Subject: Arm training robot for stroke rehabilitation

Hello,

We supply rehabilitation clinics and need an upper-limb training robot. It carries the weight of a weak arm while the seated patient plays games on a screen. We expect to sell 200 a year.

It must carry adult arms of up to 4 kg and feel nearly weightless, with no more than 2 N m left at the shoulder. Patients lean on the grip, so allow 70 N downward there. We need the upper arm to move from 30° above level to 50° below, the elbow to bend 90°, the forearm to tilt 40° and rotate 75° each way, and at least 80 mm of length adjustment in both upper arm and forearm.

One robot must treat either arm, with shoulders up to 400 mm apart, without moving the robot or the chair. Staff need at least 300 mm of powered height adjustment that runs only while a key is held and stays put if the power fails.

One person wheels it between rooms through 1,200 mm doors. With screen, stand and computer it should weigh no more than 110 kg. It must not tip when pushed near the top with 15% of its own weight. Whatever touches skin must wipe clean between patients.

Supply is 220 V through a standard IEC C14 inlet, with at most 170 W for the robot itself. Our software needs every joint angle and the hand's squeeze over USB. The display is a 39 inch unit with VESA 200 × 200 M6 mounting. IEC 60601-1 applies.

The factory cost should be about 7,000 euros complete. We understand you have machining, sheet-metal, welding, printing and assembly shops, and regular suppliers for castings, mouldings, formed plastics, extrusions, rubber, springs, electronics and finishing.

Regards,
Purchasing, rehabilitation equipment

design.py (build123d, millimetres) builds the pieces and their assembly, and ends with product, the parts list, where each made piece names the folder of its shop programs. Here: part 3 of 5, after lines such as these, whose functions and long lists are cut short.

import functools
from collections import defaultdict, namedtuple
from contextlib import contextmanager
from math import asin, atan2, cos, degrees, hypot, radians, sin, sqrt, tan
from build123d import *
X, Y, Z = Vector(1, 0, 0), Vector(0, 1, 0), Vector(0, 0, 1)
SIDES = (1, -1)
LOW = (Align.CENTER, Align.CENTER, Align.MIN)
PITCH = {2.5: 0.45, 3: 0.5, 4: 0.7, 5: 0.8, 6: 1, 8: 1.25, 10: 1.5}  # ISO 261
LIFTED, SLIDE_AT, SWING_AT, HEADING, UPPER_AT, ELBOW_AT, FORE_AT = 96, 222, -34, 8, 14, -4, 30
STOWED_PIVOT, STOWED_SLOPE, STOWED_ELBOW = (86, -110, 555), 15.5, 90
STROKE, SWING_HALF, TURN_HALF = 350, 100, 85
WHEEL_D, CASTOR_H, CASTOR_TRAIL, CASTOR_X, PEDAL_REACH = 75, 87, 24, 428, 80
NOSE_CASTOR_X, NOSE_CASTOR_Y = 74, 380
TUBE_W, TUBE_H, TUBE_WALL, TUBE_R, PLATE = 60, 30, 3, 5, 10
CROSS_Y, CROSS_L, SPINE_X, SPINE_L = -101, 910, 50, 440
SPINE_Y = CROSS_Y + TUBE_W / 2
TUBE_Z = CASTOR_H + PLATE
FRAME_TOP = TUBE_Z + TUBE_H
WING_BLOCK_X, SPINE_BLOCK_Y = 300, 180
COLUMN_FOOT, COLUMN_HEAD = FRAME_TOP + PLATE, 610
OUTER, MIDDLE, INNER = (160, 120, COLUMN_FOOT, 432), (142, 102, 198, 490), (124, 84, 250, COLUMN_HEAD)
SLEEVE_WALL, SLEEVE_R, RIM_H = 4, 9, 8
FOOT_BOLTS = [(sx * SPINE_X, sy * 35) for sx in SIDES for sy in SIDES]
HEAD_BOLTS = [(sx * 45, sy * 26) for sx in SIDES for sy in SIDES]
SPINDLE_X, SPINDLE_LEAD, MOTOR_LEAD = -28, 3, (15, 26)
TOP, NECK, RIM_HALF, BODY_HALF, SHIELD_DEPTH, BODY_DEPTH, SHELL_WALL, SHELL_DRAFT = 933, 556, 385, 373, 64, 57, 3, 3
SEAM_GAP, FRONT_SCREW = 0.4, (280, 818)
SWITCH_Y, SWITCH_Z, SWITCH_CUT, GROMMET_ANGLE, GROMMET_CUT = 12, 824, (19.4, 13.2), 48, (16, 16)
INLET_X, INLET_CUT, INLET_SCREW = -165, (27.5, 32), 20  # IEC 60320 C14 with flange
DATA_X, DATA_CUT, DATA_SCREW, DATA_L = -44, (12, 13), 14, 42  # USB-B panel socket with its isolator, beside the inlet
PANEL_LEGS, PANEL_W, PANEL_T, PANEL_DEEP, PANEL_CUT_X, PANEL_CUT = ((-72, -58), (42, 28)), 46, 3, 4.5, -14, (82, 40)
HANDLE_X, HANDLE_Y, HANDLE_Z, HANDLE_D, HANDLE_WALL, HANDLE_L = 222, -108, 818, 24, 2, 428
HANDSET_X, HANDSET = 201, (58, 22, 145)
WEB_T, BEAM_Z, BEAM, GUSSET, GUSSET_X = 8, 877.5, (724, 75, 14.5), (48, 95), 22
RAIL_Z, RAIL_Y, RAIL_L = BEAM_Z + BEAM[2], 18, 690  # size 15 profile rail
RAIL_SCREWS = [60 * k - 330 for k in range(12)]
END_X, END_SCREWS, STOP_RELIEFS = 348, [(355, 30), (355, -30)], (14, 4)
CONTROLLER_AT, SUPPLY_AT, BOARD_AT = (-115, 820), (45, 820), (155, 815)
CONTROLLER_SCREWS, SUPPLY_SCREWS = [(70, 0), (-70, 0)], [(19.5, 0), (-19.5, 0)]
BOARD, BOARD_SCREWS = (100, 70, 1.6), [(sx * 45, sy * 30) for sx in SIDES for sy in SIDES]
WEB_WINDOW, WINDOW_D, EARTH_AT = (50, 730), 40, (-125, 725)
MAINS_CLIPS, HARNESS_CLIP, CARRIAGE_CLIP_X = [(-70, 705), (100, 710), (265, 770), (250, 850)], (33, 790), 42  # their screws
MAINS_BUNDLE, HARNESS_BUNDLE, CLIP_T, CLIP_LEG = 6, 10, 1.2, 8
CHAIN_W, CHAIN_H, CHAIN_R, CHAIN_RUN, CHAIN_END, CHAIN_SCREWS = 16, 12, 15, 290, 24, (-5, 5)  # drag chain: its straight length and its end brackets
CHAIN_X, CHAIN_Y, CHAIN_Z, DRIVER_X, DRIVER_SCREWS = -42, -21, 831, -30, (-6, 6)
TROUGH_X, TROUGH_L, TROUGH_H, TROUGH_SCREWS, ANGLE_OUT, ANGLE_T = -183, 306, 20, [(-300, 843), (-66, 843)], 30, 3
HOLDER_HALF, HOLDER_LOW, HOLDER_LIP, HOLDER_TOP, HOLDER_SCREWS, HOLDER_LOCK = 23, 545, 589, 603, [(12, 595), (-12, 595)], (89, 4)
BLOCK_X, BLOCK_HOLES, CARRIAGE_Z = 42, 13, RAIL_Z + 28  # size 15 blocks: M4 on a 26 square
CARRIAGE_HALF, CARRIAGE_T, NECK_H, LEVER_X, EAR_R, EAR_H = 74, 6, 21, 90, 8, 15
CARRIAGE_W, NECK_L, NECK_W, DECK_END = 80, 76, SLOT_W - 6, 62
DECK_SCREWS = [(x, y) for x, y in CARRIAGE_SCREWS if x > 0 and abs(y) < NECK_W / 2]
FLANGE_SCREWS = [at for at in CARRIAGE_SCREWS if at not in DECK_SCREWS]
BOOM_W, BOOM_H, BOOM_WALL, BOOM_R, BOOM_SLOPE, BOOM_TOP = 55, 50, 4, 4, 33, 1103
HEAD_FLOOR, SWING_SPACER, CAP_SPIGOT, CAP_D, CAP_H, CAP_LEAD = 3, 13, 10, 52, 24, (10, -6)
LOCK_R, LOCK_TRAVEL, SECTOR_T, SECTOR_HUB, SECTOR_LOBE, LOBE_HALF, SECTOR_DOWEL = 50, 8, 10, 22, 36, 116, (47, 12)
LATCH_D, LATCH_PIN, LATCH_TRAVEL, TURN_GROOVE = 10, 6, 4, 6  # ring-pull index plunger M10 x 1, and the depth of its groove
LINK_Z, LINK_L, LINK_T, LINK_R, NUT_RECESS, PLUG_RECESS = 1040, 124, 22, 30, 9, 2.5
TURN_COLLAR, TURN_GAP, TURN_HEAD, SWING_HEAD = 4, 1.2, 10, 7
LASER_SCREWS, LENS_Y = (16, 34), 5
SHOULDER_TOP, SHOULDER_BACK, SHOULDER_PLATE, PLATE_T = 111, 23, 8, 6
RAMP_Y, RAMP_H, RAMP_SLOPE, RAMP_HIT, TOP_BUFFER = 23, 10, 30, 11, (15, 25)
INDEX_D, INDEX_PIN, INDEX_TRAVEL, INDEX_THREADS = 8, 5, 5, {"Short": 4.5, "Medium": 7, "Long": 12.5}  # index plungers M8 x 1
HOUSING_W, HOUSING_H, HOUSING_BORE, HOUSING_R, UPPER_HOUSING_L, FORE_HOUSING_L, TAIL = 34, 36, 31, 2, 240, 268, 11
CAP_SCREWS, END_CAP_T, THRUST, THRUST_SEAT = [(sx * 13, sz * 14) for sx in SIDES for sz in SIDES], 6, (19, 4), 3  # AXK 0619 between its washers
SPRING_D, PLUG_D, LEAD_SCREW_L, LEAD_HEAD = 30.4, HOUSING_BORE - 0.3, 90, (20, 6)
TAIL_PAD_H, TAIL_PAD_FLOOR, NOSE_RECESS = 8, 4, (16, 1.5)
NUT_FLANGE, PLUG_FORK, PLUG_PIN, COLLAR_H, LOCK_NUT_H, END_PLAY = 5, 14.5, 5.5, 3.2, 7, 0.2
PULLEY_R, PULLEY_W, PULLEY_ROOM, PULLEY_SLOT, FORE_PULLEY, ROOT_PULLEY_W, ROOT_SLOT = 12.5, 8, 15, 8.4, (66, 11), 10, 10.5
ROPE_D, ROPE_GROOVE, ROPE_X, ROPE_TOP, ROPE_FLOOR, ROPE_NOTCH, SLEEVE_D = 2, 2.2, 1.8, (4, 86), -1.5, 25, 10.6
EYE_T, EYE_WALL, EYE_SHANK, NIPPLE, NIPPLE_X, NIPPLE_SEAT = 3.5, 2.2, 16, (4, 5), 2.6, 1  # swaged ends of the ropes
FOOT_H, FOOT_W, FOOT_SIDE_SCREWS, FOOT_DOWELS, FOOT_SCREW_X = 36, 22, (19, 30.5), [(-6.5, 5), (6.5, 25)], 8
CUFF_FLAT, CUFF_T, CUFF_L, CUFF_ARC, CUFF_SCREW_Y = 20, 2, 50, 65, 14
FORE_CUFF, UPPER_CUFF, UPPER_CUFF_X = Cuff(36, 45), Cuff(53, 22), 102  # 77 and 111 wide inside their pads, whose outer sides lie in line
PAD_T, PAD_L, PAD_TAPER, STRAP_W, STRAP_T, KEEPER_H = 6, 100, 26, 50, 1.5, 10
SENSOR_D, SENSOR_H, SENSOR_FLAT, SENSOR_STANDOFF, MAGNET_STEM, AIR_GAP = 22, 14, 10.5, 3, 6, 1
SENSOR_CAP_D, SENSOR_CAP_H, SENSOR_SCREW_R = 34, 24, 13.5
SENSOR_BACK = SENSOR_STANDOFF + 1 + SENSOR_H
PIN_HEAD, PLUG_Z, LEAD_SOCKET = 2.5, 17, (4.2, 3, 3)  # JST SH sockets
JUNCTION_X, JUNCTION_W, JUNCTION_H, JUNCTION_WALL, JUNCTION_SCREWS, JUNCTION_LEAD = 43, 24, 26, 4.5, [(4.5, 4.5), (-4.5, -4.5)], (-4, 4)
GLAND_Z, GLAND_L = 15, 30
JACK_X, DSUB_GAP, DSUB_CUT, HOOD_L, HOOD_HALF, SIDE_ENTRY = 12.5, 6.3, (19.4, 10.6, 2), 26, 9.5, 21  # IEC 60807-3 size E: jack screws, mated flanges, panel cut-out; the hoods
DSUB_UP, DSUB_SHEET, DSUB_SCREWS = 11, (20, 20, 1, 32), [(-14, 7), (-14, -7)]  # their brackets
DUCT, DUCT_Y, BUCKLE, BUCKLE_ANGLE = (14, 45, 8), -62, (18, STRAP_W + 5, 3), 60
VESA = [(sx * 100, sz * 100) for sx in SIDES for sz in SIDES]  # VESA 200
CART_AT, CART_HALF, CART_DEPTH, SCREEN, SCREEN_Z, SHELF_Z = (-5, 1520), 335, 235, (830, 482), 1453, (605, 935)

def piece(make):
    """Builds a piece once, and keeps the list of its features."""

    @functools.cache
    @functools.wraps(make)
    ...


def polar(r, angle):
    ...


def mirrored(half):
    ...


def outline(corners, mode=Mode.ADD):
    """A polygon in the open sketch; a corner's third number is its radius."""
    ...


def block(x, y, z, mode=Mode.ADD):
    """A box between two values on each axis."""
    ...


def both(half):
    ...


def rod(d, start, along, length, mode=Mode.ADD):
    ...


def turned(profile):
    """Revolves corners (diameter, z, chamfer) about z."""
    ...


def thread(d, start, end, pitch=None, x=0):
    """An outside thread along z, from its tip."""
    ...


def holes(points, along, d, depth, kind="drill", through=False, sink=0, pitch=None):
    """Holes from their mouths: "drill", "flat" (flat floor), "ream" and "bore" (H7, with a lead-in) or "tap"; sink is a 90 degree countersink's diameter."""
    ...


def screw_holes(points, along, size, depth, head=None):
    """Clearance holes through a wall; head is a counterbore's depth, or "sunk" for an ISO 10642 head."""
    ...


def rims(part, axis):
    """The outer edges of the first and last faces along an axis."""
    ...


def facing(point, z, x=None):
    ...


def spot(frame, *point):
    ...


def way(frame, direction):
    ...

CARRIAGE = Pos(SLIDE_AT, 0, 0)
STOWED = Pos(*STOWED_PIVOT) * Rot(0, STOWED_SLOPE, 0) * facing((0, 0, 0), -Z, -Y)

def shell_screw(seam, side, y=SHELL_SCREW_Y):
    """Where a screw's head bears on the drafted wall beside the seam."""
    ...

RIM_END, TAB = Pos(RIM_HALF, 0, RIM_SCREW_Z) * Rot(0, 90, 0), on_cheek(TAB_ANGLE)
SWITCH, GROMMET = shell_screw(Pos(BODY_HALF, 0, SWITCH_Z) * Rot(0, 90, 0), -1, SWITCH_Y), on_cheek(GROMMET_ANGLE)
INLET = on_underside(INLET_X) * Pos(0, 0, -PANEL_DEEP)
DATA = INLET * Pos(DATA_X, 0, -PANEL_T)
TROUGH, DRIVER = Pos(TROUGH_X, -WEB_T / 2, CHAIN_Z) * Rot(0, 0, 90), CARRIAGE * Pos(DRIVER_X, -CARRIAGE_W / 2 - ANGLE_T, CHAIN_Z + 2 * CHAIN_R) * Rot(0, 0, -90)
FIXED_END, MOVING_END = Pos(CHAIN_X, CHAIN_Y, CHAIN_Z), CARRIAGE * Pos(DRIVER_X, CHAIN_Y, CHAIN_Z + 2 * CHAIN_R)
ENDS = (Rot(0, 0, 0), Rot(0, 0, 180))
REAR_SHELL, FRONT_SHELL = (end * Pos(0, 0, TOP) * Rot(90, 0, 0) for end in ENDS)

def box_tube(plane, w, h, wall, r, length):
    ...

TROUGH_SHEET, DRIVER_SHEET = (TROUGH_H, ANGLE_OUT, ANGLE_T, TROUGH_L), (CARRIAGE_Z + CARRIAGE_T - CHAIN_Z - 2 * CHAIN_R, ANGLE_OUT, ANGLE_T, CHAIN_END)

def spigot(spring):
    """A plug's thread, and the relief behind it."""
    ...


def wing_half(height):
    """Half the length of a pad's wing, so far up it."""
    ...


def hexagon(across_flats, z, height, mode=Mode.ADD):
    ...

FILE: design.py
@piece
def make_top_buffer():
    d, length = TOP_BUFFER
    with BuildPart() as buffer:
        turned([(0, -8), (4, -8, 0.5), (4, 0), (d, 0, 1), (d, length, 1), (0, length)])
        thread(4, -8, 0)
    return buffer.part


@piece
def make_tail_pad():
    with BuildPart() as foot:
        turned([(3.2, 0), (11, 0), (10, TAIL_PAD_H, 0.8), (6.2, TAIL_PAD_H), (6.2, TAIL_PAD_FLOOR), (3.2, TAIL_PAD_FLOOR)])
    return foot.part


def eye_length(pin):
    return pin / 2 + EYE_WALL + EYE_SHANK


@piece
def make_rope_eye(pin):
    """Drawn about its pin; the rope leaves along x."""
    with BuildPart() as eye:
        Cylinder(pin / 2 + EYE_WALL, EYE_T)
        rod(EYE_T - 0.1, (0, 0, 0), X, eye_length(pin))
        Cylinder(pin / 2 + 0.05, EYE_T, mode=Mode.SUBTRACT)
    return eye.part


@piece
def make_thumb_screw(d, length, head, top, socket=0):  # DIN 653
    with BuildPart() as screw:
        turned([(0, -length), (d, -length, 0.5), (d, 0), (head, 0, 0.5), (head, top, 0.5), (0, top)])
        with PolarLocations(head / 2 + 0.3, 20):
            Cylinder(0.7, top, align=LOW, mode=Mode.SUBTRACT)
        if socket:
            hexagon(socket, top, -socket, Mode.SUBTRACT)
        thread(d, -length, 0)
    return screw.part


@piece
def make_star_knob(d, stud, across, high):  # DIN 6336
    with BuildPart() as knob:
        turned([(0, -stud), (d, -stud, 0.5), (d, 0), (2 * d, 0), (2 * d + 2, high - 11), (across, high - 9, 1), (across, high, 2), (0, high)])
        with PolarLocations(across / 2 + 2, 7):
            Cylinder(5, high, align=LOW, mode=Mode.SUBTRACT)
        thread(d, -stud, 0)
    return knob.part


@piece
def make_index_body(length):
    with BuildPart() as body:
        turned([(0, -length), (INDEX_D, -length, 0.5), (INDEX_D, 0), (0, 0)])
        hexagon(10, 0, 4)
        rod(INDEX_PIN + 0.06, (0, 0, 4), -Z, length + 4, Mode.SUBTRACT)
        thread(INDEX_D, -length, 0, 1)
    return body.part


@piece
def make_index_pin(length):
    tip = -length - INDEX_TRAVEL
    with BuildPart() as pin:
        turned([(0, tip), (INDEX_PIN, tip, 0.4), (INDEX_PIN, 4), (10, 4), (10, 9), (16, 12), (16, 18, 2), (0, 18)])
    return pin.part


@piece
def make_latch_body():
    end = 0.5 - LINK_T
    with BuildPart() as body:
        turned([(0, end), (LATCH_D, end, 0.5), (LATCH_D, 0), (0, 0)])
        hexagon(10.2, 0, 4)
        rod(LATCH_PIN + 0.06, (0, 0, end), Z, LINK_T + 4, Mode.SUBTRACT)
        thread(LATCH_D, end, 0, 1)
    return body.part


@piece
def make_latch_pin():
    """Its pull ring lies folded over the link's plug."""
    tip = 0.5 - LINK_T - TURN_GAP - TURN_GROOVE
    with BuildPart() as pin:
        turned([(0, tip), (LATCH_PIN, tip, 0.3), (LATCH_PIN, 4), (8, 4), (8, 8, 0.5), (0, 8)])
        with Locations((10, 0, 6)):
            Torus(10, 0.9)
    return pin.part


@piece
def make_clamping_lever(d, stud, length):
    hub, high = 3 * d, 4.3 * d
    with BuildPart() as lever:
        for x, z, w, h in ((0, 0.68, 0.62, 0.5), (0.3, 0.82, 0.5, 0.4), (0.65, 0.98, 0.6, 0.42), (1, 1.12, 0.68, 0.42)):
            with BuildSketch(Plane((x * length, 0, z * high), x_dir=Y, z_dir=X)):
                Ellipse(w * hub / 2, h * hub / 2)
        loft()
        fillet(lever.edges().group_by(Axis.X)[-1], 0.1 * hub)
        turned([(0, -stud), (d, -stud, 0.5), (d, 0), (2.1 * d, 0), (2.1 * d, d), (hub, d, 1), (0.88 * hub, high, 2), (0, high)])
        thread(d, -stud, 0)
    return lever.part


# ======== Bought units
@piece
def make_castor_stem():
    with BuildPart() as stem:
        turned([(0, -40), (10, -40), (10, -3), (22, -3), (22, 0), (10, 0), (10, 15, 1), (0, 15)])
        thread(10, 15, 0)
    return stem.part


CASTOR_AXLE = (CASTOR_TRAIL, 0, WHEEL_D / 2 - CASTOR_H)


@piece
def make_castor_body(braked):
    with BuildPart() as body:
        with BuildSketch(Plane.XZ):
            outline([(-13, -10, 4), (36, -10, 20), (56, -50, 14), (24, -76, 16), (-13, -58, 16)])
        extrude(amount=13, both=True)
        fillet(rims(body, Axis.Y), 3.5)
        rod(29, (0, 0, -3), -Z, 52)
        rod(8.1, Vector(CASTOR_AXLE) - Y * 26, Y, 52, Mode.SUBTRACT)
        if braked:  # the pedal stands out from under the base's skirt
            with BuildSketch(Plane.XZ):
                outline([(22, -17), (PEDAL_REACH, -21, 2), (PEDAL_REACH, -16, 2), (22, -9)])
            extrude(amount=12, both=True)
        rod(10.1, (0, 0, -3), -Z, 37.1, Mode.SUBTRACT)
    return body.part


@piece
def make_castor_wheel():
    with BuildPart() as wheel:
        turned([(0, 0), (8, 0), (8, 13.2), (14, 13.2), (14, 15), (60, 15), (60, 28), (54, 30), (16, 31), (14, 30), (0, 30)])
        mirror(about=Plane.XY)
    return wheel.part


@piece
def make_castor_tyre():
    with BuildPart() as tyre:
        turned([(60, 15), (WHEEL_D, 15), (WHEEL_D, 29), (60, 29)])
        fillet(tyre.edges().filter_by(GeomType.CIRCLE).sort_by(SortBy.RADIUS)[-2:], 4)
    return tyre.part


def sleeve(size, rim, floor=0, roof=0):
    """One tube of the column, standing on z = 0, with the fine grooves beside its corners."""
    w, d, length = size[0], size[1], size[3] - size[2] - rim
    box_tube(Plane.XY, w, d, SLEEVE_WALL, SLEEVE_R, length)
    with GridLocations(w - 26, d, 2, 2):
        Box(1.5, 1.2, length, align=LOW, mode=Mode.SUBTRACT)
    for z, thick in ((0, floor), (length - roof, roof)):
        if thick:
            block(both(w / 2 - 3), both(d / 2 - 3), (z, z + thick))


def guide_pads(size):
    for z in (2, 70):
        with Locations((0, 0, z)):
            with GridLocations(size[0] - 60, size[1] + 2.9, 2, 2):
                Box(20, 6.9, 24, align=LOW)
            with GridLocations(size[0] + 2.9, 1, 2, 1):
                Box(6.9, 40, 24, align=LOW)


@piece
def make_column_outer():
    with BuildPart() as column:
        sleeve(OUTER, RIM_H, floor=12)
        rod(32, (SPINDLE_X, 0, 12), Z, 213)  # fixed nut tube
        rod(22.2, (SPINDLE_X, 0, 12), Z, 213, Mode.SUBTRACT)
        holes([(x, y, 0) for x, y in FOOT_BOLTS], Z, 8, 12, "tap", True)
    return column.part


@piece
def make_column_middle():
    with BuildPart() as column:
        sleeve(MIDDLE, RIM_H, floor=3)
        guide_pads(MIDDLE)
        rod(42, (SPINDLE_X, 0, 0), Z, 220)  # hangs on the hollow spindle
        rod(34, (SPINDLE_X, 0, 0), Z, 214, Mode.SUBTRACT)
        rod(22.2, (SPINDLE_X, 0, 0), Z, 220, Mode.SUBTRACT)
    return column.part


@piece
def make_column_inner():
    top = INNER[3] - INNER[2]
    with BuildPart() as column:
        sleeve(INNER, 0, roof=12)
        guide_pads(INNER)
        holes([(x, y, top) for x, y in HEAD_BOLTS], -Z, 8, 12, "tap", True)
        holes([(*MOTOR_LEAD, top)], -Z, 12, 12, through=True)
    return column.part


@piece
def make_column_rim(size, inside):
    with BuildPart() as rim:
        with BuildSketch():
            RectangleRounded(size[0] + 1, size[1] + 1, SLEEVE_R)
            RectangleRounded(inside[0] + 0.6, inside[1] + 0.6, SLEEVE_R, mode=Mode.SUBTRACT)
        extrude(amount=-RIM_H)
        fillet(rim.faces().sort_by(Axis.Z)[-1].outer_wire().edges(), 3)
    return rim.part


@piece
def make_column_motor():
    """Worm gearbox with the spindle's thrust bearing, and the brushed motor beside it; it hangs under the column's head."""
    with BuildPart() as motor:
        rod(54, (SPINDLE_X, 0, -3), -Z, 39)
        rod(34, (SPINDLE_X, 0, 0), -Z, 3)
        rod(22, (SPINDLE_X - 20, -16, -23), X, 44)
        rod(40, (SPINDLE_X + 20, -16, -23), X, 62)
        rod(12.1, (SPINDLE_X, 0, -42), Z, 30, Mode.SUBTRACT)
    return motor.part


@piece
def make_column_spindle():  # Tr 12 x 3
    with BuildPart() as spindle:
        turned([(0, 0), (12, 0, 1), (12, -316, 1), (0, -316)])
    return spindle.part


@piece
def make_column_hollow_spindle():  # Tr 22 x 3
    with BuildPart() as spindle:
        turned([(12.2, 10), (34, 10), (34, 0), (22, 0), (22, -212), (12.2, -212)])
    return spindle.part


def rail_section(play=0):
    with BuildSketch(Plane.YZ) as section:
        outline(mirrored([(7.5 + play, -play), (7.5 + play, 6), (5.5 + play, 8), (5.5 + play, 9.5), (7.5 + play, 11.5), (7.5 + play, 15 + play)]))
    return section.sketch


@piece
def make_rail():
    with BuildPart() as rail:
        extrude(rail_section(), RAIL_L / 2, both=True)
        holes([(x, 0, 15) for x in RAIL_SCREWS], -Z, 7.5, 5.3, "flat")
        screw_holes([(x, 0, 15) for x in RAIL_SCREWS], -Z, 4, 15)
    return rail.part


@piece
def make_rail_block():
    with BuildPart() as runner:
        block(both(19.7), both(17), (4.3, 28))
        block(both(30.7), both(16.5), (4.3, 23))
        extrude(rail_section(0.05), 40, both=True, mode=Mode.SUBTRACT)
        holes([(sx * BLOCK_HOLES, sy * BLOCK_HOLES, 28) for sx in SIDES for sy in SIDES], -Z, 4, 5, "tap")
    return runner.part


@piece
def make_column_controller():
    with BuildPart() as case:
        with BuildSketch():
            RectangleRounded(180, 90, 8)
        extrude(amount=42)
        fillet(case.edges().group_by(Axis.Z)[-1], 4)
        with Locations((90, 0, 21)), GridLocations(1, 40, 1, 2):  # sockets for column and handset
            Box(16, 16, 16, mode=Mode.SUBTRACT)
        holes([(x, y, 0) for x, y in CONTROLLER_SCREWS], Z, 4, 9, "tap")
    return case.part


@piece
def make_sensor_supply():
    with BuildPart() as case:
        Box(62.5, 51, 28, align=LOW)
        block((17.25, 32), both(26), (14, 28), Mode.SUBTRACT)
        with Locations((24, 0, 14)), GridLocations(1, 7.62, 1, 5):  # terminals
            Cylinder(2.5, 3, align=LOW)
        with Locations((-7, 0, 28)), GridLocations(9, 9, 4, 4):
            Cylinder(2, 2, mode=Mode.SUBTRACT)
        holes([(x, y, 0) for x, y in SUPPLY_SCREWS], Z, 3, 4.5, "tap")
    return case.part


def panel_unit(cut, rim, depth):
    """The body of a unit that sits in the shells' wall: its rim on z = 0, and a catch behind the wall."""
    block(both(cut[0] / 2 + rim), both(cut[1] / 2 + rim), (0, 2))
    block(both(cut[0] / 2 - 0.1), both(cut[1] / 2 - 0.1), (-depth, 0))
    block(both(cut[0] / 2 + 1), both(3), (-SHELL_WALL - 3, -SHELL_WALL - 0.5))


@piece
def make_mains_switch():
    with BuildPart() as switch:
        panel_unit(SWITCH_CUT, 1.2, 13)
        block(both(8), both(5), (0, 2), Mode.SUBTRACT)
        with Locations((0, 0, -20)), GridLocations(7, 7, 2, 2):
            Box(0.8, 4.8, 7, align=LOW)
    return switch.part


@piece
def make_switch_rocker():
    with BuildPart() as rocker:
        with BuildSketch(Plane.XZ):
            outline([(-7.9, 0), (7.9, 0), (7.9, 5.5), (0, 3.2), (-7.9, 2.6)])
        extrude(amount=4.9, both=True)
    return rocker.part


INLET_MOUTH, INLET_PINS = mirrored([(12, -3), (12, 8), (7, 13)]), [(-7, 3, -31), (7, 3, -31), (0, 7, -31)]


@piece
def make_mains_inlet():
    with BuildPart() as inlet:
        with BuildSketch():
            outline(mirrored([(15.5, -18, 2), (INLET_SCREW + 6, 0, 5), (15.5, 18, 2)]))
        extrude(amount=3)
        with BuildSketch():
            RectangleRounded(INLET_CUT[0] - 0.4, INLET_CUT[1] - 0.4, 2)
        extrude(amount=-24)
        screw_holes([(s * INLET_SCREW, 0, 3) for s in SIDES], -Z, 3, 3, "sunk")
        with BuildSketch(Plane.XY.offset(3)):
            outline(INLET_MOUTH)
        extrude(amount=-18, mode=Mode.SUBTRACT)
        with Locations(*INLET_PINS):
            Box(2, 4, 29, align=LOW)
        block(both(11), (-14, -6), (3, 4))  # fuse drawer
    return inlet.part


@piece
def make_data_socket():
    with BuildPart() as jack:
        with BuildSketch():
            SlotOverall(2 * DATA_SCREW + 10, 12, rotation=90)
        extrude(amount=-9)
        block(both(8), both(9), (-DATA_L, 0))
        block(both(3.9), both(4.25), (-12, 0), Mode.SUBTRACT)
        holes([(0, s * DATA_SCREW, 0) for s in SIDES], -Z, 3, 6, "tap")
    return jack.part


@piece
def make_data_plug():  # USB-B
    with BuildPart() as plug:
        with BuildSketch():
            RectangleRounded(DATA_CUT[0] - 1, DATA_CUT[1] - 1, 2)
        extrude(amount=26)
        block(both(3.91), both(4.25), (-11, 0))
    return plug.part


@piece
def make_chain_end():
    with BuildPart() as bracket:
        Box(CHAIN_END, CHAIN_W, CHAIN_H, align=LOW)
        block(both(CHAIN_END), both(CHAIN_W / 2 - 3), (3, CHAIN_H), Mode.SUBTRACT)
        screw_holes([(x, 0, 3) for x in CHAIN_SCREWS], -Z, 3, 3, "sunk")
    return bracket.part


@piece
def make_cable_duct():
    with BuildPart() as duct:
        Box(*DUCT, align=LOW)
        fillet(duct.edges().group_by(Axis.Z)[-1].filter_by(Axis.Y), 3)
        rod(3.6, (0, -DUCT[1] / 2, DUCT[2] / 2), Y, DUCT[1], Mode.SUBTRACT)
    return duct.part


@piece
def make_cord_grommet():
    with BuildPart() as grommet:
        panel_unit(GROMMET_CUT, 2, 7)
        turned([(0, 2), (13, 2), (8, 12), (0, 12)])
        rod(5.2, (0, 0, -8), Z, 21, Mode.SUBTRACT)
    return grommet.part


@piece
def make_grommet(hole, panel):
    with BuildPart() as grommet:
        turned([(hole - 5, -2), (hole + 5, -2, 1), (hole + 5, 0), (hole, 0), (hole, panel), (hole + 1.5, panel), (hole - 1, panel + 2), (hole - 5, panel + 2)])
    return grommet.part


def clip_eye(bundle):
    """The middle of a P-clip's loop, from its screw."""
    return Vector(-CLIP_LEG - bundle / 2, 0, bundle / 2 + CLIP_T)


@piece
def make_cable_clip(bundle):
    eye = clip_eye(bundle)
    with BuildPart() as clip:
        block((eye.X, 3.5), both(4), (0, 2 * CLIP_T))
        rod(bundle + 2 * CLIP_T, eye - Y * 4, Y, 8)
        rod(bundle, eye - Y * 4, Y, 8, Mode.SUBTRACT)
        screw_holes([(0, 0, 2 * CLIP_T)], -Z, 3, 2 * CLIP_T)
    return clip.part


@piece
def make_handset():
    """Drawn about the handle bar, which its hook grips."""
    w, t, h = HANDSET
    back, top = -HANDLE_D / 2 - 4, 26
    with BuildPart() as handset:
        with BuildSketch(Plane.XZ.offset(-back)):
            outline(mirrored([(w / 2, top - h, 5), (w / 2, top, 5)]))
        extrude(amount=t)
        fillet(rims(handset, Axis.Y), 3)
        block(both(20), (back - t, back - t + 0.8), (top - 52, top - 40), Mode.SUBTRACT)
        for side in SIDES:  # up and down keys
            rod(15, (side * 12, back - t, top - 16), -Y, 0.8)
        with Locations((0, back - t / 2, top - h - 36)):
            Cone(3.5, 6, 36, align=LOW)
        with BuildSketch(Plane.YZ.offset(-24)):
            Circle(HANDLE_D / 2 + 3)
            outline([(back - 1, -4), (0, -4), (0, 15), (back - 1, 15)])
            Circle(HANDLE_D / 2, mode=Mode.SUBTRACT)
            outline(mirrored([(HANDLE_D / 2 - 0.4, 0), (HANDLE_D / 2 - 0.4, -20)]), Mode.SUBTRACT)
        extrude(amount=22)
    return handset.part


def lead_sockets(points, outward):
    with Locations(*[facing(p, outward) for p in points]):
        Box(*LEAD_SOCKET[:2], 2 * LEAD_SOCKET[2], mode=Mode.SUBTRACT)


@piece
def make_angle_sensor():
    """It reads the magnet across an air gap; the set screw on its flat clocks it."""
    with BuildPart() as sensor:
        turned([(0, 0), (SENSOR_D, 0, 0.5), (SENSOR_D, SENSOR_H, 0.5), (0, SENSOR_H)])
        block(both(SENSOR_D), (SENSOR_FLAT, SENSOR_D), (0, SENSOR_H), Mode.SUBTRACT)
        lead_sockets([(0, 0, SENSOR_H)], Z)
    return sensor.part


@piece
def make_sensor_magnet():
    stem, top = MAGNET_STEM - 0.05, SENSOR_STANDOFF - AIR_GAP
    with BuildPart() as holder:
        turned([(0, -6), (stem, -6, 0.5), (stem, 0), (9, 0), (9, top, 0.3), (0, top)])
    return holder.part


@piece
def make_cap_grommet():
    with BuildPart() as grommet:
        turned([(4.4, 1.5), (11, 1.5, 0.7), (11, 0), (8, 0), (8, -4), (9, -4), (7.4, -5), (4.4, -5)])
    return grommet.part


@piece
def make_grip_transducer():
    with BuildPart() as sensor:
        turned([(0, -3), (12, -3), (12, 0), (5, 0), (5, 6, 0.5), (1.5, 6), (1.5, -2), (0, -2)])
        hexagon(11, -7, 4)
        thread(5, 6, 0)
    return sensor.part


@piece
def make_plunger_body():
    with BuildPart() as body:
        turned([(8.1, -16), (16, -16, 1), (16, 0), (40, 0, 1), (40, 13, 2), (8.1, 13)])
        with PolarLocations(22, 10):
            Cylinder(4, 13, align=LOW, mode=Mode.SUBTRACT)
        thread(16, -16, 0, 1.5)
    return body.part


@piece
def make_plunger_knob():
    with BuildPart() as knob:
        turned([(8, 13), (20, 13), (23, 22), (23, 30, 2), (8, 30)])
    return knob.part


@piece
def make_plunger_pin():
    tip = LINK_Z + SECTOR_T + 1 - LOCK_TRAVEL - BOOM_TOP
    with BuildPart() as pin:
        turned([(0, tip), (8, tip, 1), (8, 30), (11, 30), (11, 35), (8, 36), (8, 42, 2.5), (0, 42)])
    return pin.part


@piece
def make_shoulder_pointer():
    with BuildPart() as pointer:
        with BuildSketch():
            outline(mirrored([(7, 0), (7, 8, 3)]))
        extrude(amount=41)
        screw_holes([(0, 8, z - 7) for z in LASER_SCREWS], -Y, 2.5, 8, 3)
        rod(4, (0, LENS_Y, 0), Z, 1.5, Mode.SUBTRACT)  # the lens looks down
        lead_sockets([(0, 0, BOOM_H + CAP_LEAD[1] - 7)], -Y)
    return pointer.part


def dsub_hood(face, along):
    """A DE-9 hood from its flange, at z = face."""
    with BuildSketch(Plane.XZ) as plan:
        outline(mirrored([(x, face + along * z, *r) for x, z, *r in ((15.5, 0), (15.5, 9), (HOOD_HALF, 9), (HOOD_HALF, HOOD_L, 2.5))]))
    chamfer(rims(extrude(plan.sketch, 7, both=True), Axis.Y), 1)


def dsub_shell(grow, start, end, mode=Mode.ADD):
    with BuildSketch(Plane.XY.offset(start)) as section:
        outline(mirrored([(7.2 + grow, -3.95 - grow, 2.5 + grow), (8.6 + grow, 3.95 + grow, 2.5 + grow)]))
    extrude(section.sketch, end - start, mode=mode)


@piece
def make_dsub_socket():
    with BuildPart() as socket:
        dsub_hood(0, -1)
        dsub_shell(0, 0, 6)
        holes([(x, 0, 0) for x in both(JACK_X)], -Z, 3, 5.5, "tap")
        rod(9, (0, 0, -HOOD_L), Z, 2, Mode.SUBTRACT)  # the leads' outlet
    return socket.part


@piece
def make_dsub_plug(side_entry):
    """Drawn as mated; its two thumb screws go into the jack posts."""
    with BuildPart() as plug:
        dsub_hood(DSUB_GAP, 1)
        dsub_shell(0.6, 0.4, DSUB_GAP)
        dsub_shell(0.05, 0.4, DSUB_GAP, Mode.SUBTRACT)
        for x in both(JACK_X):
            rod(3, (x, 0, DSUB_GAP), -Z, 3)
            rod(5.5, (x, 0, DSUB_GAP + 9), Z, 7)
            thread(3, DSUB_GAP - 3, DSUB_GAP, x=x)
        mouth, inward = ((HOOD_HALF, 0, DSUB_GAP + SIDE_ENTRY), -X) if side_entry else ((0, 0, DSUB_GAP + HOOD_L), -Z)
        rod(8.4, mouth, inward, 2, Mode.SUBTRACT)  # the leads' outlet
    return plug.part


@piece
def make_jack_post():
    top = DSUB_GAP - DSUB_SHEET[2]
    with BuildPart() as post:
        hexagon(5, 0, top)
        turned([(0, -5), (3, -5, 0.4), (3, 0), (0, 0)])
        holes([(0, 0, top)], -Z, 3, 4, "tap", True)
        thread(3, -5, 0)
    return post.part


@piece
def make_cable_gland():
    with BuildPart() as gland:
        turned([(0, -JUNCTION_WALL), (8, -JUNCTION_WALL, 0.5), (8, 10), (10, 10), (9, 13), *[p for z in range(14, GLAND_L - 1, 4) for p in ((6, z), (6, z + 1), (8, z + 1), (8, z + 3.5))], (6, GLAND_L), (0, GLAND_L)])
        for z, high in ((0, 3), (4.5, 5.5)):
            hexagon(11, z, high)
        rod(5, (0, 0, -JUNCTION_WALL), Z, GLAND_L + JUNCTION_WALL, Mode.SUBTRACT)
        thread(8, -JUNCTION_WALL, 0)
    return gland.part


@piece
def make_round_plug():
    with BuildPart() as plug:
        turned([(0, -20), (10, -20, 0.5), (10, 0), (13, 0), (13, 3), (10, 3), (10, 5), (13, 5, 0.5), (13, 16, 0.5), (0, 16)])
        thread(10, -20, 0)
    return plug.part


@piece
def make_plug_boot():
    with BuildPart() as boot:
        turned([(0, 16), (12, 16), (12, 30), *[p for z in (32, 37, 42) for p in ((7.5, z), (7.5, z + 1.5), (10, z + 1.5), (9.5, z + 4.5))], (0, 46.5)])
    return boot.part


@piece
def make_hand_socket():
    with BuildPart() as socket:
        turned([(0, -20), (10, -20, 0.5), (10, 0), (13, 0), (13, 2, 0.5), (6.5, 2), (6.5, -6), (0, -6)])
        block((0, 4.2), both(1), (-6, 2), Mode.SUBTRACT)  # keyway
        thread(10, -20, 0)
    return socket.part


@piece
def make_hand_plug():
    """Its leads leave toward +x."""
    with BuildPart() as plug:
        block((-5, 12), both(5), (2, 10))
        fillet(plug.edges().filter_by(Axis.Z), 3)
        rod(6.5, (0, 0, 2), -Z, 7.5)
        block((0, 4.2), both(1), (-5.5, 2))
    return plug.part


@piece
def make_cord_connector():  # IEC 60320 C13
    with BuildPart() as connector:
        with BuildSketch(Plane.XY.offset(2)):
            outline(INLET_MOUTH)
        extrude(amount=16.5, both=True)
        with Locations((0, 5, 18)):
            Cone(7, 4.5, 20, align=LOW)
        with Locations(*INLET_PINS):
            Box(1.96, 3.96, 30, align=LOW, mode=Mode.SUBTRACT)
    return connector.part


@piece
def make_mains_plug():  # GB 1002
    with BuildPart() as plug:
        block(both(17), (0, 28), (0, 30))
        fillet(plug.edges().filter_by(Axis.Y), 8)
        for x, z in ((-7, 9), (7, 9), (0, 22)):
            block((x - 0.75, x + 0.75), (28, 46), (z - 3, z + 3))
    return plug.part


def strap_height(size):
    return 2 * size.r + size.rise + 2


def buckle_seat(size, side):
    """Both bars of the buckle lie on the strap's shoulder."""
    return Pos(side * CUFF_FLAT / 2, 0, strap_height(size) - size.r) * Rot(0, side * BUCKLE_ANGLE, 0) * Pos(0, 0, sqrt((size.r + BUCKLE[2] / 2) ** 2 - (BUCKLE[0] / 2) ** 2))

def strap(size, side, tail):
    """Webbing all round the pad, held by the shell's screws; its loose end runs through the tail's points."""
    half, top, bar = CUFF_FLAT / 2 + size.r, strap_height(size), spot(buckle_seat(size, side), side * BUCKLE[0] / 2, 0, 0)
    keeper = size.rise - KEEPER_H - 6
    with BuildPart() as band:
        with BuildSketch(Plane.XY.offset(size.r + keeper)):  # the pad's keepers, of elastic tape
            with GridLocations(2 * (half - STRAP_T) - PAD_T, 1, 2, 1):
                RectangleRounded(PAD_T + 2, 2 * wing_half(keeper) + 2.2, 1)
                Rectangle(PAD_T, 2 * wing_half(keeper) + 0.2, mode=Mode.SUBTRACT)
        extrude(amount=KEEPER_H)
        with BuildSketch(Plane.XZ):
            outline(mirrored([(half, 0, size.r), (half, top, size.r)]))
            outline(mirrored([(half - STRAP_T, STRAP_T, size.r - STRAP_T), (half - STRAP_T, top - STRAP_T, size.r - STRAP_T)]), Mode.SUBTRACT)
            outline([(x - STRAP_T / 2, *rest) for x, *rest in tail] + [(x + STRAP_T / 2, *rest) for x, *rest in reversed(tail)])
            with Locations((bar.X, bar.Z)):  # the sewn eye
                Circle(BUCKLE[2] / 2 + 1.3)
                Circle(BUCKLE[2] / 2 + 0.05, mode=Mode.SUBTRACT)
        extrude(amount=STRAP_W / 2, both=True)
        screw_holes([(0, s * CUFF_SCREW_Y, STRAP_T) for s in SIDES], -Z, 4, STRAP_T)
    return band.part


@piece
def make_cuff_strap():
    return strap(FORE_CUFF, 1, [(-45.5, 80), (-52, 40, 60), (-66, -20, 60), (-62, -70)])


@piece
def make_upper_strap():
    return strap(UPPER_CUFF, 1, [(-62.5, 75), (-69, 35, 60), (-80, -10, 60), (-78, -50)])


@piece
def make_stowed_strap():
    return strap(FORE_CUFF, -1, [(45.5, 70), (52, 130, 100), (30, 275)])


@piece
def make_strap_buckle():
    with BuildPart() as buckle:
        with BuildLine() as centre:
            FilletPolyline(*mirrored([(BUCKLE[0] / 2, y) for y in both(BUCKLE[1] / 2)]), radius=2.4, close=True)
        with BuildSketch(Plane(centre.wire() @ 0, z_dir=centre.wire() % 0)):
            Circle(BUCKLE[2] / 2)
        sweep(path=centre.wire())
    return buckle.part


# ======== Display cart, bought complete
CART_FEET = [(sx * CART_HALF, sy * CART_DEPTH) for sx in SIDES for sy in SIDES]
CART_POST, CART_WHEEL = (130, 60), 100


def cart_post_section(z):
    with BuildSketch(Plane.XY.offset(z)) as section:
        RectangleRounded(*CART_POST, 27)
    return section.sketch


@piece
def make_cart_stand():
    with BuildPart() as stand:
        extrude(cart_post_section(140), 1480)
        for x, y in CART_FEET:
            reach = hypot(x, y) + 22
            with BuildSketch(Plane((0, 0, 0), x_dir=(x, y, 0), z_dir=(y, -x, 0))):
                outline([(0, 150), (reach - 60, 125), (reach, 125), (reach, 152, 16), (0, 215)])
            extrude(amount=24, both=True)
            rod(34, (x, y, 45), Z, 80)
            rod(12, (x, y - 20, CART_WHEEL / 2), Y, 40)
        for z in SHELF_Z:  # shelf arms
            block(both(118), (-CART_POST[1] / 2 - 8, -10), (z - 26, z))
            for side in SIDES:
                with BuildSketch(Plane.YZ.offset(side * 114)):
                    outline([(-30, z), (-310, z), (-310, z - 14), (-30, z - 26)])
                extrude(amount=4, both=True)
        block(both(118), (-CART_POST[1] / 2 - 6, -10), (SCREEN_Z - 80, SCREEN_Z + 80))
        for side in SIDES:  # slotted rails, VESA 200
            with BuildSketch(Plane.XZ.offset(CART_POST[1] / 2 + 6)):
                with Locations((side * 92, SCREEN_Z - 65)):
                    Rectangle(36, 460)
                with Locations((side * 92, SCREEN_Z - 230)):
                    SlotOverall(110, 9, rotation=90, mode=Mode.SUBTRACT)
            extrude(amount=10)
        screw_holes([(x, -CART_POST[1] / 2 - 6, SCREEN_Z + z) for x, z in VESA], -Y, 6, 10)
    return stand.part


@piece
def make_cart_wheel():
    with BuildPart() as wheel:
        turned([(0, 20), (CART_WHEEL, 20, 3), (CART_WHEEL, 38, 3), (82, 38), (80, 36), (0, 39)])
    return wheel.part


@piece
def make_cart_shelf():
    with BuildPart() as shelf:
        with BuildSketch():
            outline(mirrored([(225, -CART_POST[1] / 2 - 2, 20), (225, -330, 40)]))
        extrude(amount=8)
    return shelf.part


@piece
def make_screen():
    with BuildPart() as screen:
        with BuildSketch(Plane.XZ):
            RectangleRounded(SCREEN[0] - 200, SCREEN[1] - 140, 20)
        with BuildSketch(Plane.XZ.offset(16)):
            RectangleRounded(*SCREEN, 5)
        loft()
        extrude(screen.faces().sort_by(Axis.Y)[0], 14)
        block(both(SCREEN[0] / 2 - 10), (-31, -27), (16 - SCREEN[1] / 2, SCREEN[1] / 2 - 10), Mode.SUBTRACT)
        holes([(x, 0, z) for x, z in VESA], -Y, 6, 13, "tap")
    return screen.part


@piece
def make_screen_panel():
    with BuildPart() as panel:
        block(both(SCREEN[0] / 2 - 10), (-29, -27), (16 - SCREEN[1] / 2, SCREEN[1] / 2 - 10))
    return panel.part


@piece
def make_keyboard():
    with BuildPart() as keyboard:
        with BuildSketch():
            RectangleRounded(380, 135, 6)
        extrude(amount=16)
        with Locations((0, 0, 16)), GridLocations(19, 22, 19, 5):
            Box(15, 17, 5, align=LOW)
    return keyboard.part


@piece
def make_mouse():
    with BuildPart() as mouse:
        with BuildSketch():
            SlotOverall(105, 58, rotation=90)
        extrude(amount=34)
        fillet(mouse.edges().group_by(Axis.Z)[-1], 22)
    return mouse.part


@piece
def make_computer():
    with BuildPart() as computer:
        Box(300, 270, 95, align=LOW)
        fillet(computer.edges().filter_by(Axis.Y), 4)
        block((-130, 0), (-136, -133), (55, 75), Mode.SUBTRACT)
        rod(14, (115, -135, 48), -Y, 1.5)
    return computer.part


# ======== How it goes together, in the order of assembly
PLACES, BODIES, JOINS, JOINTS, STOPS, COUPLES, SPRINGS, CABLES, SCREWS = defaultdict(list), defaultdict(list, base=[]), [], [], [], [], [], [], {}
ORDER = []
BENCH = [ORDER]
SCREW_NAMES = {"ISO4762": "Cap screw", "ISO7380": "Button screw", "ISO10642": "Sunk screw", "ISO4026": "Set screw"}
CAP, BUTTON, SUNK, SET = SCREW_NAMES


def place(name, at, body):
    PLACES[name].append(at)
    BODIES[body].append(f"{name}-{len(PLACES[name])}")
    return BODIES[body][-1]


def step(copies, coming=None, travel=40):
    BENCH[-1].append({"put": list(copies)} | ({"from": tuple(coming), "travel": travel} if coming and BENCH[-1] else {}))


def put(name, at, body, coming=Z, travel=40, **joined):
    """Places a copy, which comes in along one of its own axes; press=..., weld=... and so on name the copies that it is joined to."""
    copy = place(name, at, body)
    step([copy], way(at, coming), travel)
    for how, others in joined.items():
        JOINS.extend([copy, other, how] for other in ([others] if isinstance(others, str) else others))
    return copy


@contextmanager
def aside(name, coming=None, travel=60):
    """What is put within is built on the bench, and then fitted as one."""
    BENCH.append([])
    yield
    steps, first = BENCH.pop(), not BENCH[-1]
    BENCH[-1].append({"group": name, "steps": steps})
    step(["@" + name], None if first else coming, travel)


def screws(standard, d, length, frame, heads, outward, body, locked=None):
    """locked names the copy in which thread locker holds them."""
    name = f"{SCREW_NAMES[standard]} M{d}x{length}"
    SCREWS[name] = (standard, d, length)
    copies = [place(name, frame * facing(head, outward), body) for head in heads]
    step(copies, way(frame, outward), length + 3)
    JOINS.extend([copy, locked, "glue"] for copy in copies if locked)
    return copies


def joint(name, kind, on, moves, frame, axis, span=None, **more):
    JOINTS.append({"name": name, "type": kind, "on": on, "moves": moves, "at": tuple(frame.position), "axis": tuple(way(frame, axis))} | ({"range": list(span)} if span else {}) | more)


def stops(name, *ends):
    """Pairs of copies that meet at a joint's two ends; one pair serves both."""
    span = next(j["range"] for j in JOINTS if j["name"] == name)
    STOPS.extend({"joint": name, "at": at, "between": list(pair)} for at, pair in zip(span, ends * 2))


LENGTH_SET = {"upper arm length": 0}  # both plungers stand in their holes
LOOSE = 120  # degrees by which a clamp is undone in use


def clamp(name, piece_name, at, on, d):
    """A clamping screw, drawn tight."""
    if on == "head":
        return put(piece_name, at, on)
    joint(name, "screw", on, name, at, Z, (0, LOOSE), pitch=PITCH[d])
    return put(piece_name, at, name, travel=60 if d == 6 else 25)


def index_plunger(name, size, at, on):
    """A sprung pin, standing in its hole."""
    parts = place(f"{size} index body", at, on), place(f"{size} index pin", at, on if on == "head" else name)
    step(parts, way(at, Z), 25)
    if on != "head":
        joint(name, "slide", on, name, at, Z, (0, INDEX_TRAVEL))
    return parts[1]


def dowels(name, frame, ends, outward, body, into):
    copies = [place(name, frame * facing(end, outward), body) for end in ends]
    step(copies, way(frame, outward), 20)
    JOINS.extend([copy, into, "press"] for copy in copies)


def foot_fixings(frame, low, side, fork, body, foot):
    dowels("Dowel 4x12", frame, [(side * (fork - 6), y, low + z) for y, z in FOOT_DOWELS], X * side, body, foot)
    screws(BUTTON, 5, 16, frame, [(side * (fork + PLATE_T), 0, low + z) for z in FOOT_SIDE_SCREWS], X * side, body)


def bearing(kind, at, inner_body, outer_body, housing, coming=Z, travel=40):
    rings = place(f"Bearing {kind} inner", at, inner_body), place(f"Bearing {kind} outer", at, outer_body)
    step(rings, way(at, coming), travel)
    JOINS.append([rings[1], housing, "press"])
    return rings


def magnet(sensor, moving, shaft):
    """Bonded into the head of the joint's shaft, facing the sensor's place; it is clocked in the zeroing jig before the adhesive sets."""
    put("Sensor magnet", sensor * Pos(0, 0, -SENSOR_STANDOFF), moving, travel=10, glue=shaft)


def capped_sensor(name, at, fixed, moving, shaft):
    sensor = at * Pos(0, 0, SENSOR_BACK - SENSOR_H)
    magnet(sensor, moving, shaft)
    with aside(name, way(at, Z), 12):
        cap = put("Sensor cap", at, fixed)
        put("Cap grommet", at * Pos(0, 0, SENSOR_CAP_H), fixed, snap=cap)
        put("Angle sensor", sensor, fixed, -Z, 30)
        screws(SET, 3, 5, at, [(0, SENSOR_FLAT + 5, 12)], Y, fixed)
    screws(CAP, 2.5, 25, at, [(s * SENSOR_SCREW_R, 0, SENSOR_CAP_H - 2.8) for s in SIDES], Z, fixed)


def cheek(name, piece_name, frame, side, fork, thickness, body, pivots, kind="F688", turned_round=False):
    """A side plate with its flanged bearings; pivots lists the height and the body of each inner ring."""
    with aside(f"{name} {'right' if side > 0 else 'left'} plate", way(frame, X * side), 20):
        plate = put(piece_name, frame * Pos(side * (fork + thickness / 2), 0, 0) * ENDS[turned_round], body)
        for z, inner in pivots:
            bearing(kind, frame * facing((side * fork, 0, z), X * side), inner, body, plate, -Z, 10)
    return plate


def rope_pulley(name, at, on, piece_name="Rope pulley", needles="HK0808", width=PULLEY_W):
    """A pulley on its needle bearing, about z; it comes into its fork along x."""
    body = on if on == "head" else name
    with aside(name, way(at, X), 40):
        wheel = put(piece_name, at, body)
        put(f"Needle bearing {needles}", at * Pos(0, 0, -width / 2), body, press=wheel)
    if on != "head":
        joint(name, "hinge", on, name, at, Z)


def pivot(pin, frame, width, body, side=1):
    """A pin that clamps a block between the inner rings of two bearings."""
    reach = width / 2 + 6
    copy = put(pin, frame * facing((side * reach, 0, 0), X * -side), body, -Z, 2 * reach + 5)
    screws(BUTTON, 5, 10, frame, [(-side * reach, 0, 0)], X * -side, body, locked=copy)
    return copy


def balancer(name, frame, end, setting, size, spring, side, on, padded=()):
    """The spring with its plugs, pulley, lead screw and end cap, slid into a housing whose far end lies at y = end; padded lists the cap's screws that carry a pad. Returns the pulley's y."""
    backed, lowest, fitted = setting
    screw_body, nut_body, plug_body = (on if on == "head" else f"{name} {part}" for part in ("screw", "nut", "rope"))
    cap, seat = frame * facing((0, end, 0), Y, X), END_CAP_T - THRUST_SEAT
    head, nut_z = seat + THRUST[1], -END_PLAY - COLLAR_H - backed - NUT_FLANGE
    stop_z, spring_z = nut_z - spigot(spring) - lowest - LOCK_NUT_H, nut_z - spring.pitch
    pulley_z = spring_z - fitted - spring.pitch - PLUG_PIN
    with aside(name, way(frame, Y), 240):
        put("Housing cap", cap, on)
        put("Thrust bearing", cap * Pos(0, 0, seat), on)
        screw = put("Lead screw", cap * Pos(0, 0, head), screw_body, travel=LEAD_SCREW_L + 5)
        collar = put("Collar nut", cap * Pos(0, 0, -END_PLAY - COLLAR_H), screw_body, -Z, LEAD_SCREW_L, glue=screw)  # thread locker
        nut = put(f"{size} adjusting nut", cap * facing((0, 0, nut_z), -Z, X * side), nut_body, travel=LEAD_SCREW_L)
        stop = put("Lock nut", cap * Pos(0, 0, stop_z), screw_body, -Z, 35)
        coils = put(f"{size} spring", cap * facing((0, 0, spring_z), -Z), plug_body, travel=LEAD_SCREW_L)
        plug = put(f"{size} rope plug", cap * Pos(0, 0, pulley_z + PLUG_PIN), plug_body, -Z, 20)
        rope_pulley(f"{name} sheave", cap * facing((0, 0, pulley_z), X, -Z), plug_body)
        put("Sheave pin", cap * facing((-12, 0, pulley_z), X), plug_body, press=plug)
    screws(BUTTON, 3, 12, cap, [(*at, END_CAP_T) for at in CAP_SCREWS if at not in padded], Z, on)
    if padded:  # with the arm low and the elbow straight, the raised forearm meets these and not the knob
        step([place("Tail pad", cap * Pos(*at, END_CAP_T), on) for at in padded], way(cap, Z))
        screws(BUTTON, 3, 16, cap, [(*at, END_CAP_T + TAIL_PAD_FLOOR) for at in padded], Z, on)
    screws(CAP, 3, 5, cap, [(side * PLUG_D / 2, 0, nut_z + NUT_FLANGE / 2)], X * side, nut_body)  # the pointer
    if on != "head":
        joint(name, "hinge", on, screw_body, cap, -Z, (-360 * lowest / PITCH[6], 360 * backed / PITCH[6]))
        joint(nut_body, "slide", on, nut_body, cap, Z, (-lowest, backed))
        stops(nut_body, (nut, stop), (nut, collar))
        COUPLES.append({"follows": nut_body, "drive": name, "ratio": PITCH[6] / 360, "between": [nut, screw]})
    SPRINGS.append({"copy": coils, "from": [nut_body, tuple(spot(cap, 0, 0, spring_z))], "to": [plug_body, tuple(spot(cap, 0, 0, spring_z - fitted))]})
    return end + pulley_z


def cuff(kind, size, frame, body, band, side=1):
    shell = put(f"{kind} shell", frame, body, Y, 60)
    with aside(f"strap of {shell}", way(frame, Y), 90):
        webbing = put(band, frame * Pos(0, 0, CUFF_T), body)
        put("Strap buckle", frame * Pos(0, 0, CUFF_T) * buckle_seat(size, side), body, linked=webbing)
        BENCH[-1][-1]["in_place"] = "threaded"  # the webbing is drawn through it and sewn
    screws(BUTTON, 4, 8, frame, [(0, s * CUFF_SCREW_Y, CUFF_T + STRAP_T) for s in SIDES], Z, body)
    put(f"{kind} pad", frame * Pos(0, 0, CUFF_T + STRAP_T), body)
    BENCH[-1][-1]["in_place"] = "threaded"  # its wings are tucked through the keepers


def dsub_frame(bracket):
    """The back of a bracket's panel, in the middle of its cut-out; z points to the plug."""
    return bracket * facing((0, 0, DSUB_UP), -X, Y)


def dsub_socket(bracket, body):
    """The socket's flange is drawn against the back of the panel by its two jack posts."""
    at = dsub_frame(bracket)
    put("Plug bracket", bracket, body)
    screws(BUTTON, 3, 6, bracket, [(x, y, 0) for x, y in DSUB_SCREWS], Z, body)
    put("D-sub socket", at, body, -Z, 8)
    step([place("Jack post", at * Pos(x, 0, DSUB_SHEET[2]), body) for x in both(JACK_X)], way(at, Z), 8)


def rope_eyes(frame, pin, wheel, sense):
    """Where the two ropes' eyes lie on a pin; they point along a tangent of a wheel. Both are given as (y, z)."""
    run = Vector(*wheel) - pin
    angle = degrees(atan2(run.Y, run.X) + sense * asin(PULLEY_R / run.length))
    return [frame * facing((x, *pin), X, (0, *polar(1, angle))) for x in both(ROPE_X)]


def build_base():
    castors = {"left": (-CASTOR_X, CROSS_Y, 140), "right": (CASTOR_X, CROSS_Y, 40), "left nose": (-NOSE_CASTOR_X, NOSE_CASTOR_Y, 100), "right nose": (NOSE_CASTOR_X, NOSE_CASTOR_Y, 135)}
    with aside("base frame"):  # MIG welded in a jig
        cross = put("Cross bar", Pos(0, CROSS_Y, TUBE_Z + TUBE_H / 2), "base")
        spines = [put("Spine tube", Pos(s * SPINE_X, SPINE_Y, TUBE_Z + TUBE_H / 2) * Rot(0, 0, 90), "base", X, weld=cross) for s in SIDES]
        for s in SIDES:
            put("Castor plate", Pos(s * CASTOR_X, CROSS_Y, CASTOR_H), "base", -Z, weld=cross)
        put("Nose plate", Pos(0, NOSE_CASTOR_Y, CASTOR_H), "base", -Z, weld=spines)
        put("Column plate", Pos(0, 0, FRAME_TOP), "base", weld=[cross, *spines])
    for side, (x, y, turn) in castors.items():
        at, kind = Pos(x, y, CASTOR_H) * Rot(0, 0, turn), "Nose castor" if y > 0 else "Castor"
        swivel, wheels = f"{side} castor", f"{side} wheels"
        copies = [place(f"{kind} stem", at, "base"), place(f"{kind} body", at, swivel), place(f"{kind} wheel", at * facing(CASTOR_AXLE, Y), wheels)]
        copies += [place(f"{kind} tyre", at * facing(CASTOR_AXLE, Y * s), wheels) for s in SIDES]
        step(copies, -Z, 25)
        joint(swivel, "hinge", "base", swivel, at, Z)
        joint(wheels, "hinge", swivel, wheels, at * Pos(*CASTOR_AXLE), Y)
    spindle, hollow = Pos(SPINDLE_X, 0, COLUMN_HEAD - 24), Pos(SPINDLE_X, 0, MIDDLE[2] + 220)
    step([place("Column outer", Pos(0, 0, OUTER[2]), "base"), place("Column outer rim", Pos(0, 0, OUTER[3]), "base"), place("Column middle", Pos(0, 0, MIDDLE[2]), "middle sleeve"), place("Column middle rim", Pos(0, 0, MIDDLE[3]), "middle sleeve"),
          place("Column inner", Pos(0, 0, INNER[2]), "head"), place("Column motor", Pos(0, 0, COLUMN_HEAD - 12), "head"), place("Column spindle", spindle, "spindle"), place("Column hollow spindle", hollow, "hollow spindle")], Z, 30)
    screws(CAP, 8, 22, Location(), [(x, y, FRAME_TOP) for x, y in FOOT_BOLTS], -Z, "base")
    joint("lift", "slide", "base", "head", Pos(0, 0, OUTER[3]), Z, (-LIFTED, STROKE - LIFTED))
    joint("middle sleeve", "slide", "base", "middle sleeve", Pos(0, 0, OUTER[3]), Z, (-LIFTED / 2, (STROKE - LIFTED) / 2))
    joint("spindle", "hinge", "head", "spindle", spindle, Z)
    joint("hollow spindle", "hinge", "middle sleeve", "hollow spindle", hollow, Z)
    COUPLES.extend({"follows": follower, "drive": "lift", "ratio": ratio, "between": pair, "unit": True} for follower, ratio, pair in (
        ("middle sleeve", 0.5, ["Column middle-1", "Column inner-1"]), ("spindle", 360 / SPINDLE_LEAD, ["Column spindle-1", "Column motor-1"])))
    COUPLES.append({"follows": "hollow spindle", "drive": "spindle", "ratio": 0.5, "between": ["Column hollow spindle-1", "Column spindle-1"], "unit": True})
    blocks = [("Wing block", s * WING_BLOCK_X, CROSS_Y) for s in SIDES] + [("Spine block", s * SPINE_X, SPINE_BLOCK_Y) for s in SIDES]
    with aside("base cover", Z, 560):
        cover = put("Base cover", Location(), "base")
        for name, x, y in blocks:
            put(name, Pos(x, y, FRAME_TOP), "base", -Z, 100, glue=cover)
    screws(BUTTON, 5, 40, Location(), [(x, y, TUBE_Z) for _, x, y in blocks], -Z, "base")


def on_web(at):
    return facing((at[0], WEB_T / 2, at[1]), Y, X)


MAINS_CLIP_AT = [on_web(at) * Rot(0, 0, turn) for at, turn in zip(MAINS_CLIPS, (-90, -100, -115, 90))]
WEB_CLIP = facing((HARNESS_CLIP[0], -WEB_T / 2, HARNESS_CLIP[1]), -Y, X)
CARRIAGE_CLIP = CARRIAGE * facing((CARRIAGE_CLIP_X, -CARRIAGE_W / 2, CARRIAGE_Z + CARRIAGE_T / 2), -Y, Z)


def build_housing():
    here = Location()
    with aside("housing frame", Z, 30):  # MIG welded in a jig
        plate = put("Head plate", Pos(0, 0, COLUMN_HEAD), "head")
        web = put("Frame web", Pos(0, WEB_T / 2, 0) * Rot(90, 0, 0), "head", Y, weld=plate)
        for s in SIDES:
            put("Web gusset", facing((s * GUSSET_X + WEB_T / 2, -WEB_T / 2, COLUMN_HEAD + PLATE), -X, -Y), "head", X, weld=[plate, web])
        put("Rail beam", Pos(0, 0, BEAM_Z), "head", weld=web)
        put("Inlet plate", INLET, "head", weld=web)
        put("Stowage tab", Pos(0, PLATE + SHELL_WALL - SHIELD_DEPTH, COLUMN_HEAD) * Rot(90, 0, 0), "head", -Y, weld=plate)
        for end in ENDS:
            put("Shell tab", end * TAB * Rot(0, -90, 0), "head", X, weld=web)
    for s in SIDES:
        screws(CAP, 8, 22, here, [(x, y, COLUMN_HEAD + PLATE) for x, y in HEAD_BOLTS if s * y > 0], Z, "head")
    for s in SIDES:
        step([place("Rail", Pos(0, s * RAIL_Y, RAIL_Z), "head"), *[place("Rail block", CARRIAGE * Pos(x * BLOCK_X, s * RAIL_Y, RAIL_Z), "carriage") for x in SIDES]], Z)
    for half in (RAIL_SCREWS[:6], RAIL_SCREWS[6:]):
        screws(CAP, 4, 20, here, [(x, s * RAIL_Y, RAIL_Z + 9.7) for x in half for s in SIDES], Z, "head")
    ORDER[-1]["aside"] = {copy: (-2 * SLIDE_AT, 0, 0) for copy in BODIES["carriage"]}
    put("Carriage", CARRIAGE * Pos(0, 0, CARRIAGE_Z), "carriage")
    screws(SUNK, 4, 10, CARRIAGE, [(x, y, CARRIAGE_Z + CARRIAGE_T) for x, y in FLANGE_SCREWS], Z, "carriage")
    screws(CAP, 4, 14, CARRIAGE, [(x, y, CARRIAGE_Z + EAR_H - 5) for x, y in DECK_SCREWS], Z, "carriage")
    bumpers = []
    for end in ENDS:
        stop = put("Slide stop", end * Pos(END_X, 0, RAIL_Z), "head")
        screws(CAP, 4, 30, end, [(x, y, RAIL_Z + 22) for x, y in END_SCREWS], Z, "head")
        bumpers.append(put("Bumper", end * facing((END_X, 0, CARRIAGE_Z + 1), X), "head", -Z, 10, glue=stop))
    lever = clamp("slide clamp", "Slide lever", CARRIAGE * Pos(LEVER_X, 0, RAIL_Z + 50) * Rot(0, 0, -20), "carriage", 6)
    joint("side slide", "slide", "head", "carriage", CARRIAGE * Pos(0, 0, CARRIAGE_Z), X, (3 - END_X + CARRIAGE_HALF - SLIDE_AT, END_X - 3 - LEVER_X - EAR_R - SLIDE_AT), after={"slide clamp": LOOSE}, holds_by=[lever, "Rail beam-1"])
    stops("side slide", ("Carriage-1", bumpers[1]), ("Carriage-1", bumpers[0]))

    for name, at, points, d, length in (("Column controller", CONTROLLER_AT, CONTROLLER_SCREWS, 4, 16), ("Sensor supply", SUPPLY_AT, SUPPLY_SCREWS, 3, 12)):
        put(name, on_web(at), "head")
        screws(BUTTON, d, length, on_web(at), [(x, y, -WEB_T) for x, y in points], -Z, "head")
    board = on_web(BOARD_AT)
    step([place("Board standoff", board * Pos(x, y, 0), "head") for x, y in BOARD_SCREWS], Y)
    screws(BUTTON, 3, 12, board, [(x, y, -WEB_T) for x, y in BOARD_SCREWS], -Z, "head")
    put("Interface board", board * Pos(0, 0, 10), "head")
    screws(BUTTON, 3, 6, board, [(x, y, 10 + BOARD[2]) for x, y in BOARD_SCREWS], Z, "head")
    for k, end in enumerate(ENDS):
        put("Earth tag", on_web(EARTH_AT) * end * Pos(0, 0, 0.8 * k), "head")
    put("Spring washer", on_web(EARTH_AT) * Pos(0, 0, 1.6), "head")
    screws(BUTTON, 4, 10, on_web(EARTH_AT), [(0, 0, 2.5)], Z, "head")
    put("Web grommet", on_web(WEB_WINDOW) * Pos(0, 0, -WEB_T), "head", -Z, 15, snap=web)
    for name, at, body in [("Mains clip", at, "head") for at in MAINS_CLIP_AT] + [("Harness clip", WEB_CLIP, "head"), ("Harness clip", CARRIAGE_CLIP, "carriage")]:
        put(name, at, body)
        screws(BUTTON, 3, 8, at, [(0, 0, 2 * CLIP_T)], Z, body)
    for side, (x, z) in zip(SIDES, (FRONT_SCREW, (HANDLE_X, HANDLE_Z))):
        step([place("Shell standoff", facing((s * x, side * WEB_T / 2, z), Y * side), "head") for s in SIDES], Y * side)
        screws(CAP, 6, 20, here, [(s * x, -side * WEB_T / 2, z) for s in SIDES], Y * -side, "head")
    for name, at, end, body in (("Chain trough", TROUGH, FIXED_END, "head"), ("Chain driver", DRIVER, MOVING_END, "carriage")):
        with aside(name.lower(), -Y, 50):
            put(name, at, body)
            put("Chain end", end, body, travel=20)
            screws(SUNK, 3, 8, end, [(x, 0, 3) for x in CHAIN_SCREWS], Z, body)
    screws(BUTTON, 3, 8, here, [(x, -WEB_T / 2 - ANGLE_T, z) for x, z in TROUGH_SCREWS], -Y, "head")
    screws(BUTTON, 3, 8, DRIVER, [(0, y, DRIVER_SHEET[0] - CARRIAGE_T / 2) for y in DRIVER_SCREWS], X, "carriage")
    put("Mains inlet", INLET, "head")
    screws(SUNK, 3, 8, INLET, [(s * INLET_SCREW, 0, 3) for s in SIDES], Z, "head")
    put("Data socket", DATA, "head", Y, 50)
    screws(BUTTON, 3, 8, DATA, [(0, s * DATA_SCREW, PANEL_T) for s in SIDES], Z, "head")

    for name, at, side in (("Rear shell", REAR_SHELL, -1), ("Front shell", FRONT_SHELL, 1)):
        put(name, at, "head", travel=90)
        for end, turn in zip(ENDS, SIDES):
            for seam in (RIM_END, TAB):
                screws(BUTTON, 4, 12, end * shell_screw(seam, side * turn), [(0, 0, 0)], Z, "head")
        if side < 0:
            step([place("Mains switch", SWITCH, "head"), place("Switch rocker", SWITCH, "head")], way(SWITCH, Z), 30)
            JOINS.append(["Mains switch-1", "Rear shell-1", "snap"])
            put("Cord grommet", GROMMET, "head", Y, 70)
    step([place("Washer M6", facing((s * FRONT_SCREW[0], BODY_DEPTH, FRONT_SCREW[1]), Y), "head") for s in SIDES], Y)
    screws(BUTTON, 6, 12, here, [(s * FRONT_SCREW[0], BODY_DEPTH + 1.6, FRONT_SCREW[1]) for s in SIDES], Y, "head")
    with aside("handle", -Y, 30):
        bar = put("Handle bar", facing((0, HANDLE_Y, HANDLE_Z), X), "head")
        for s in SIDES:
            put("Handle bracket", facing((s * HANDLE_X, -BODY_DEPTH, HANDLE_Z), -Y, X * s), "head", X, 25, glue=bar)
    step([place("Washer M6", facing((s * HANDLE_X, HANDLE_Y + 4.6, HANDLE_Z), -Y), "head") for s in SIDES], -Y)
    screws(CAP, 6, 65, here, [(s * HANDLE_X, HANDLE_Y + 3, HANDLE_Z) for s in SIDES], -Y, "head")
    put("Stowage holder", STOWED, "head", X)
    screws(CAP, 5, 35, here, [(x, STOWED_PIVOT[1] + HOUSING_W / 2 + 8, z) for x, z in HOLDER_SCREWS], -Y, "head")
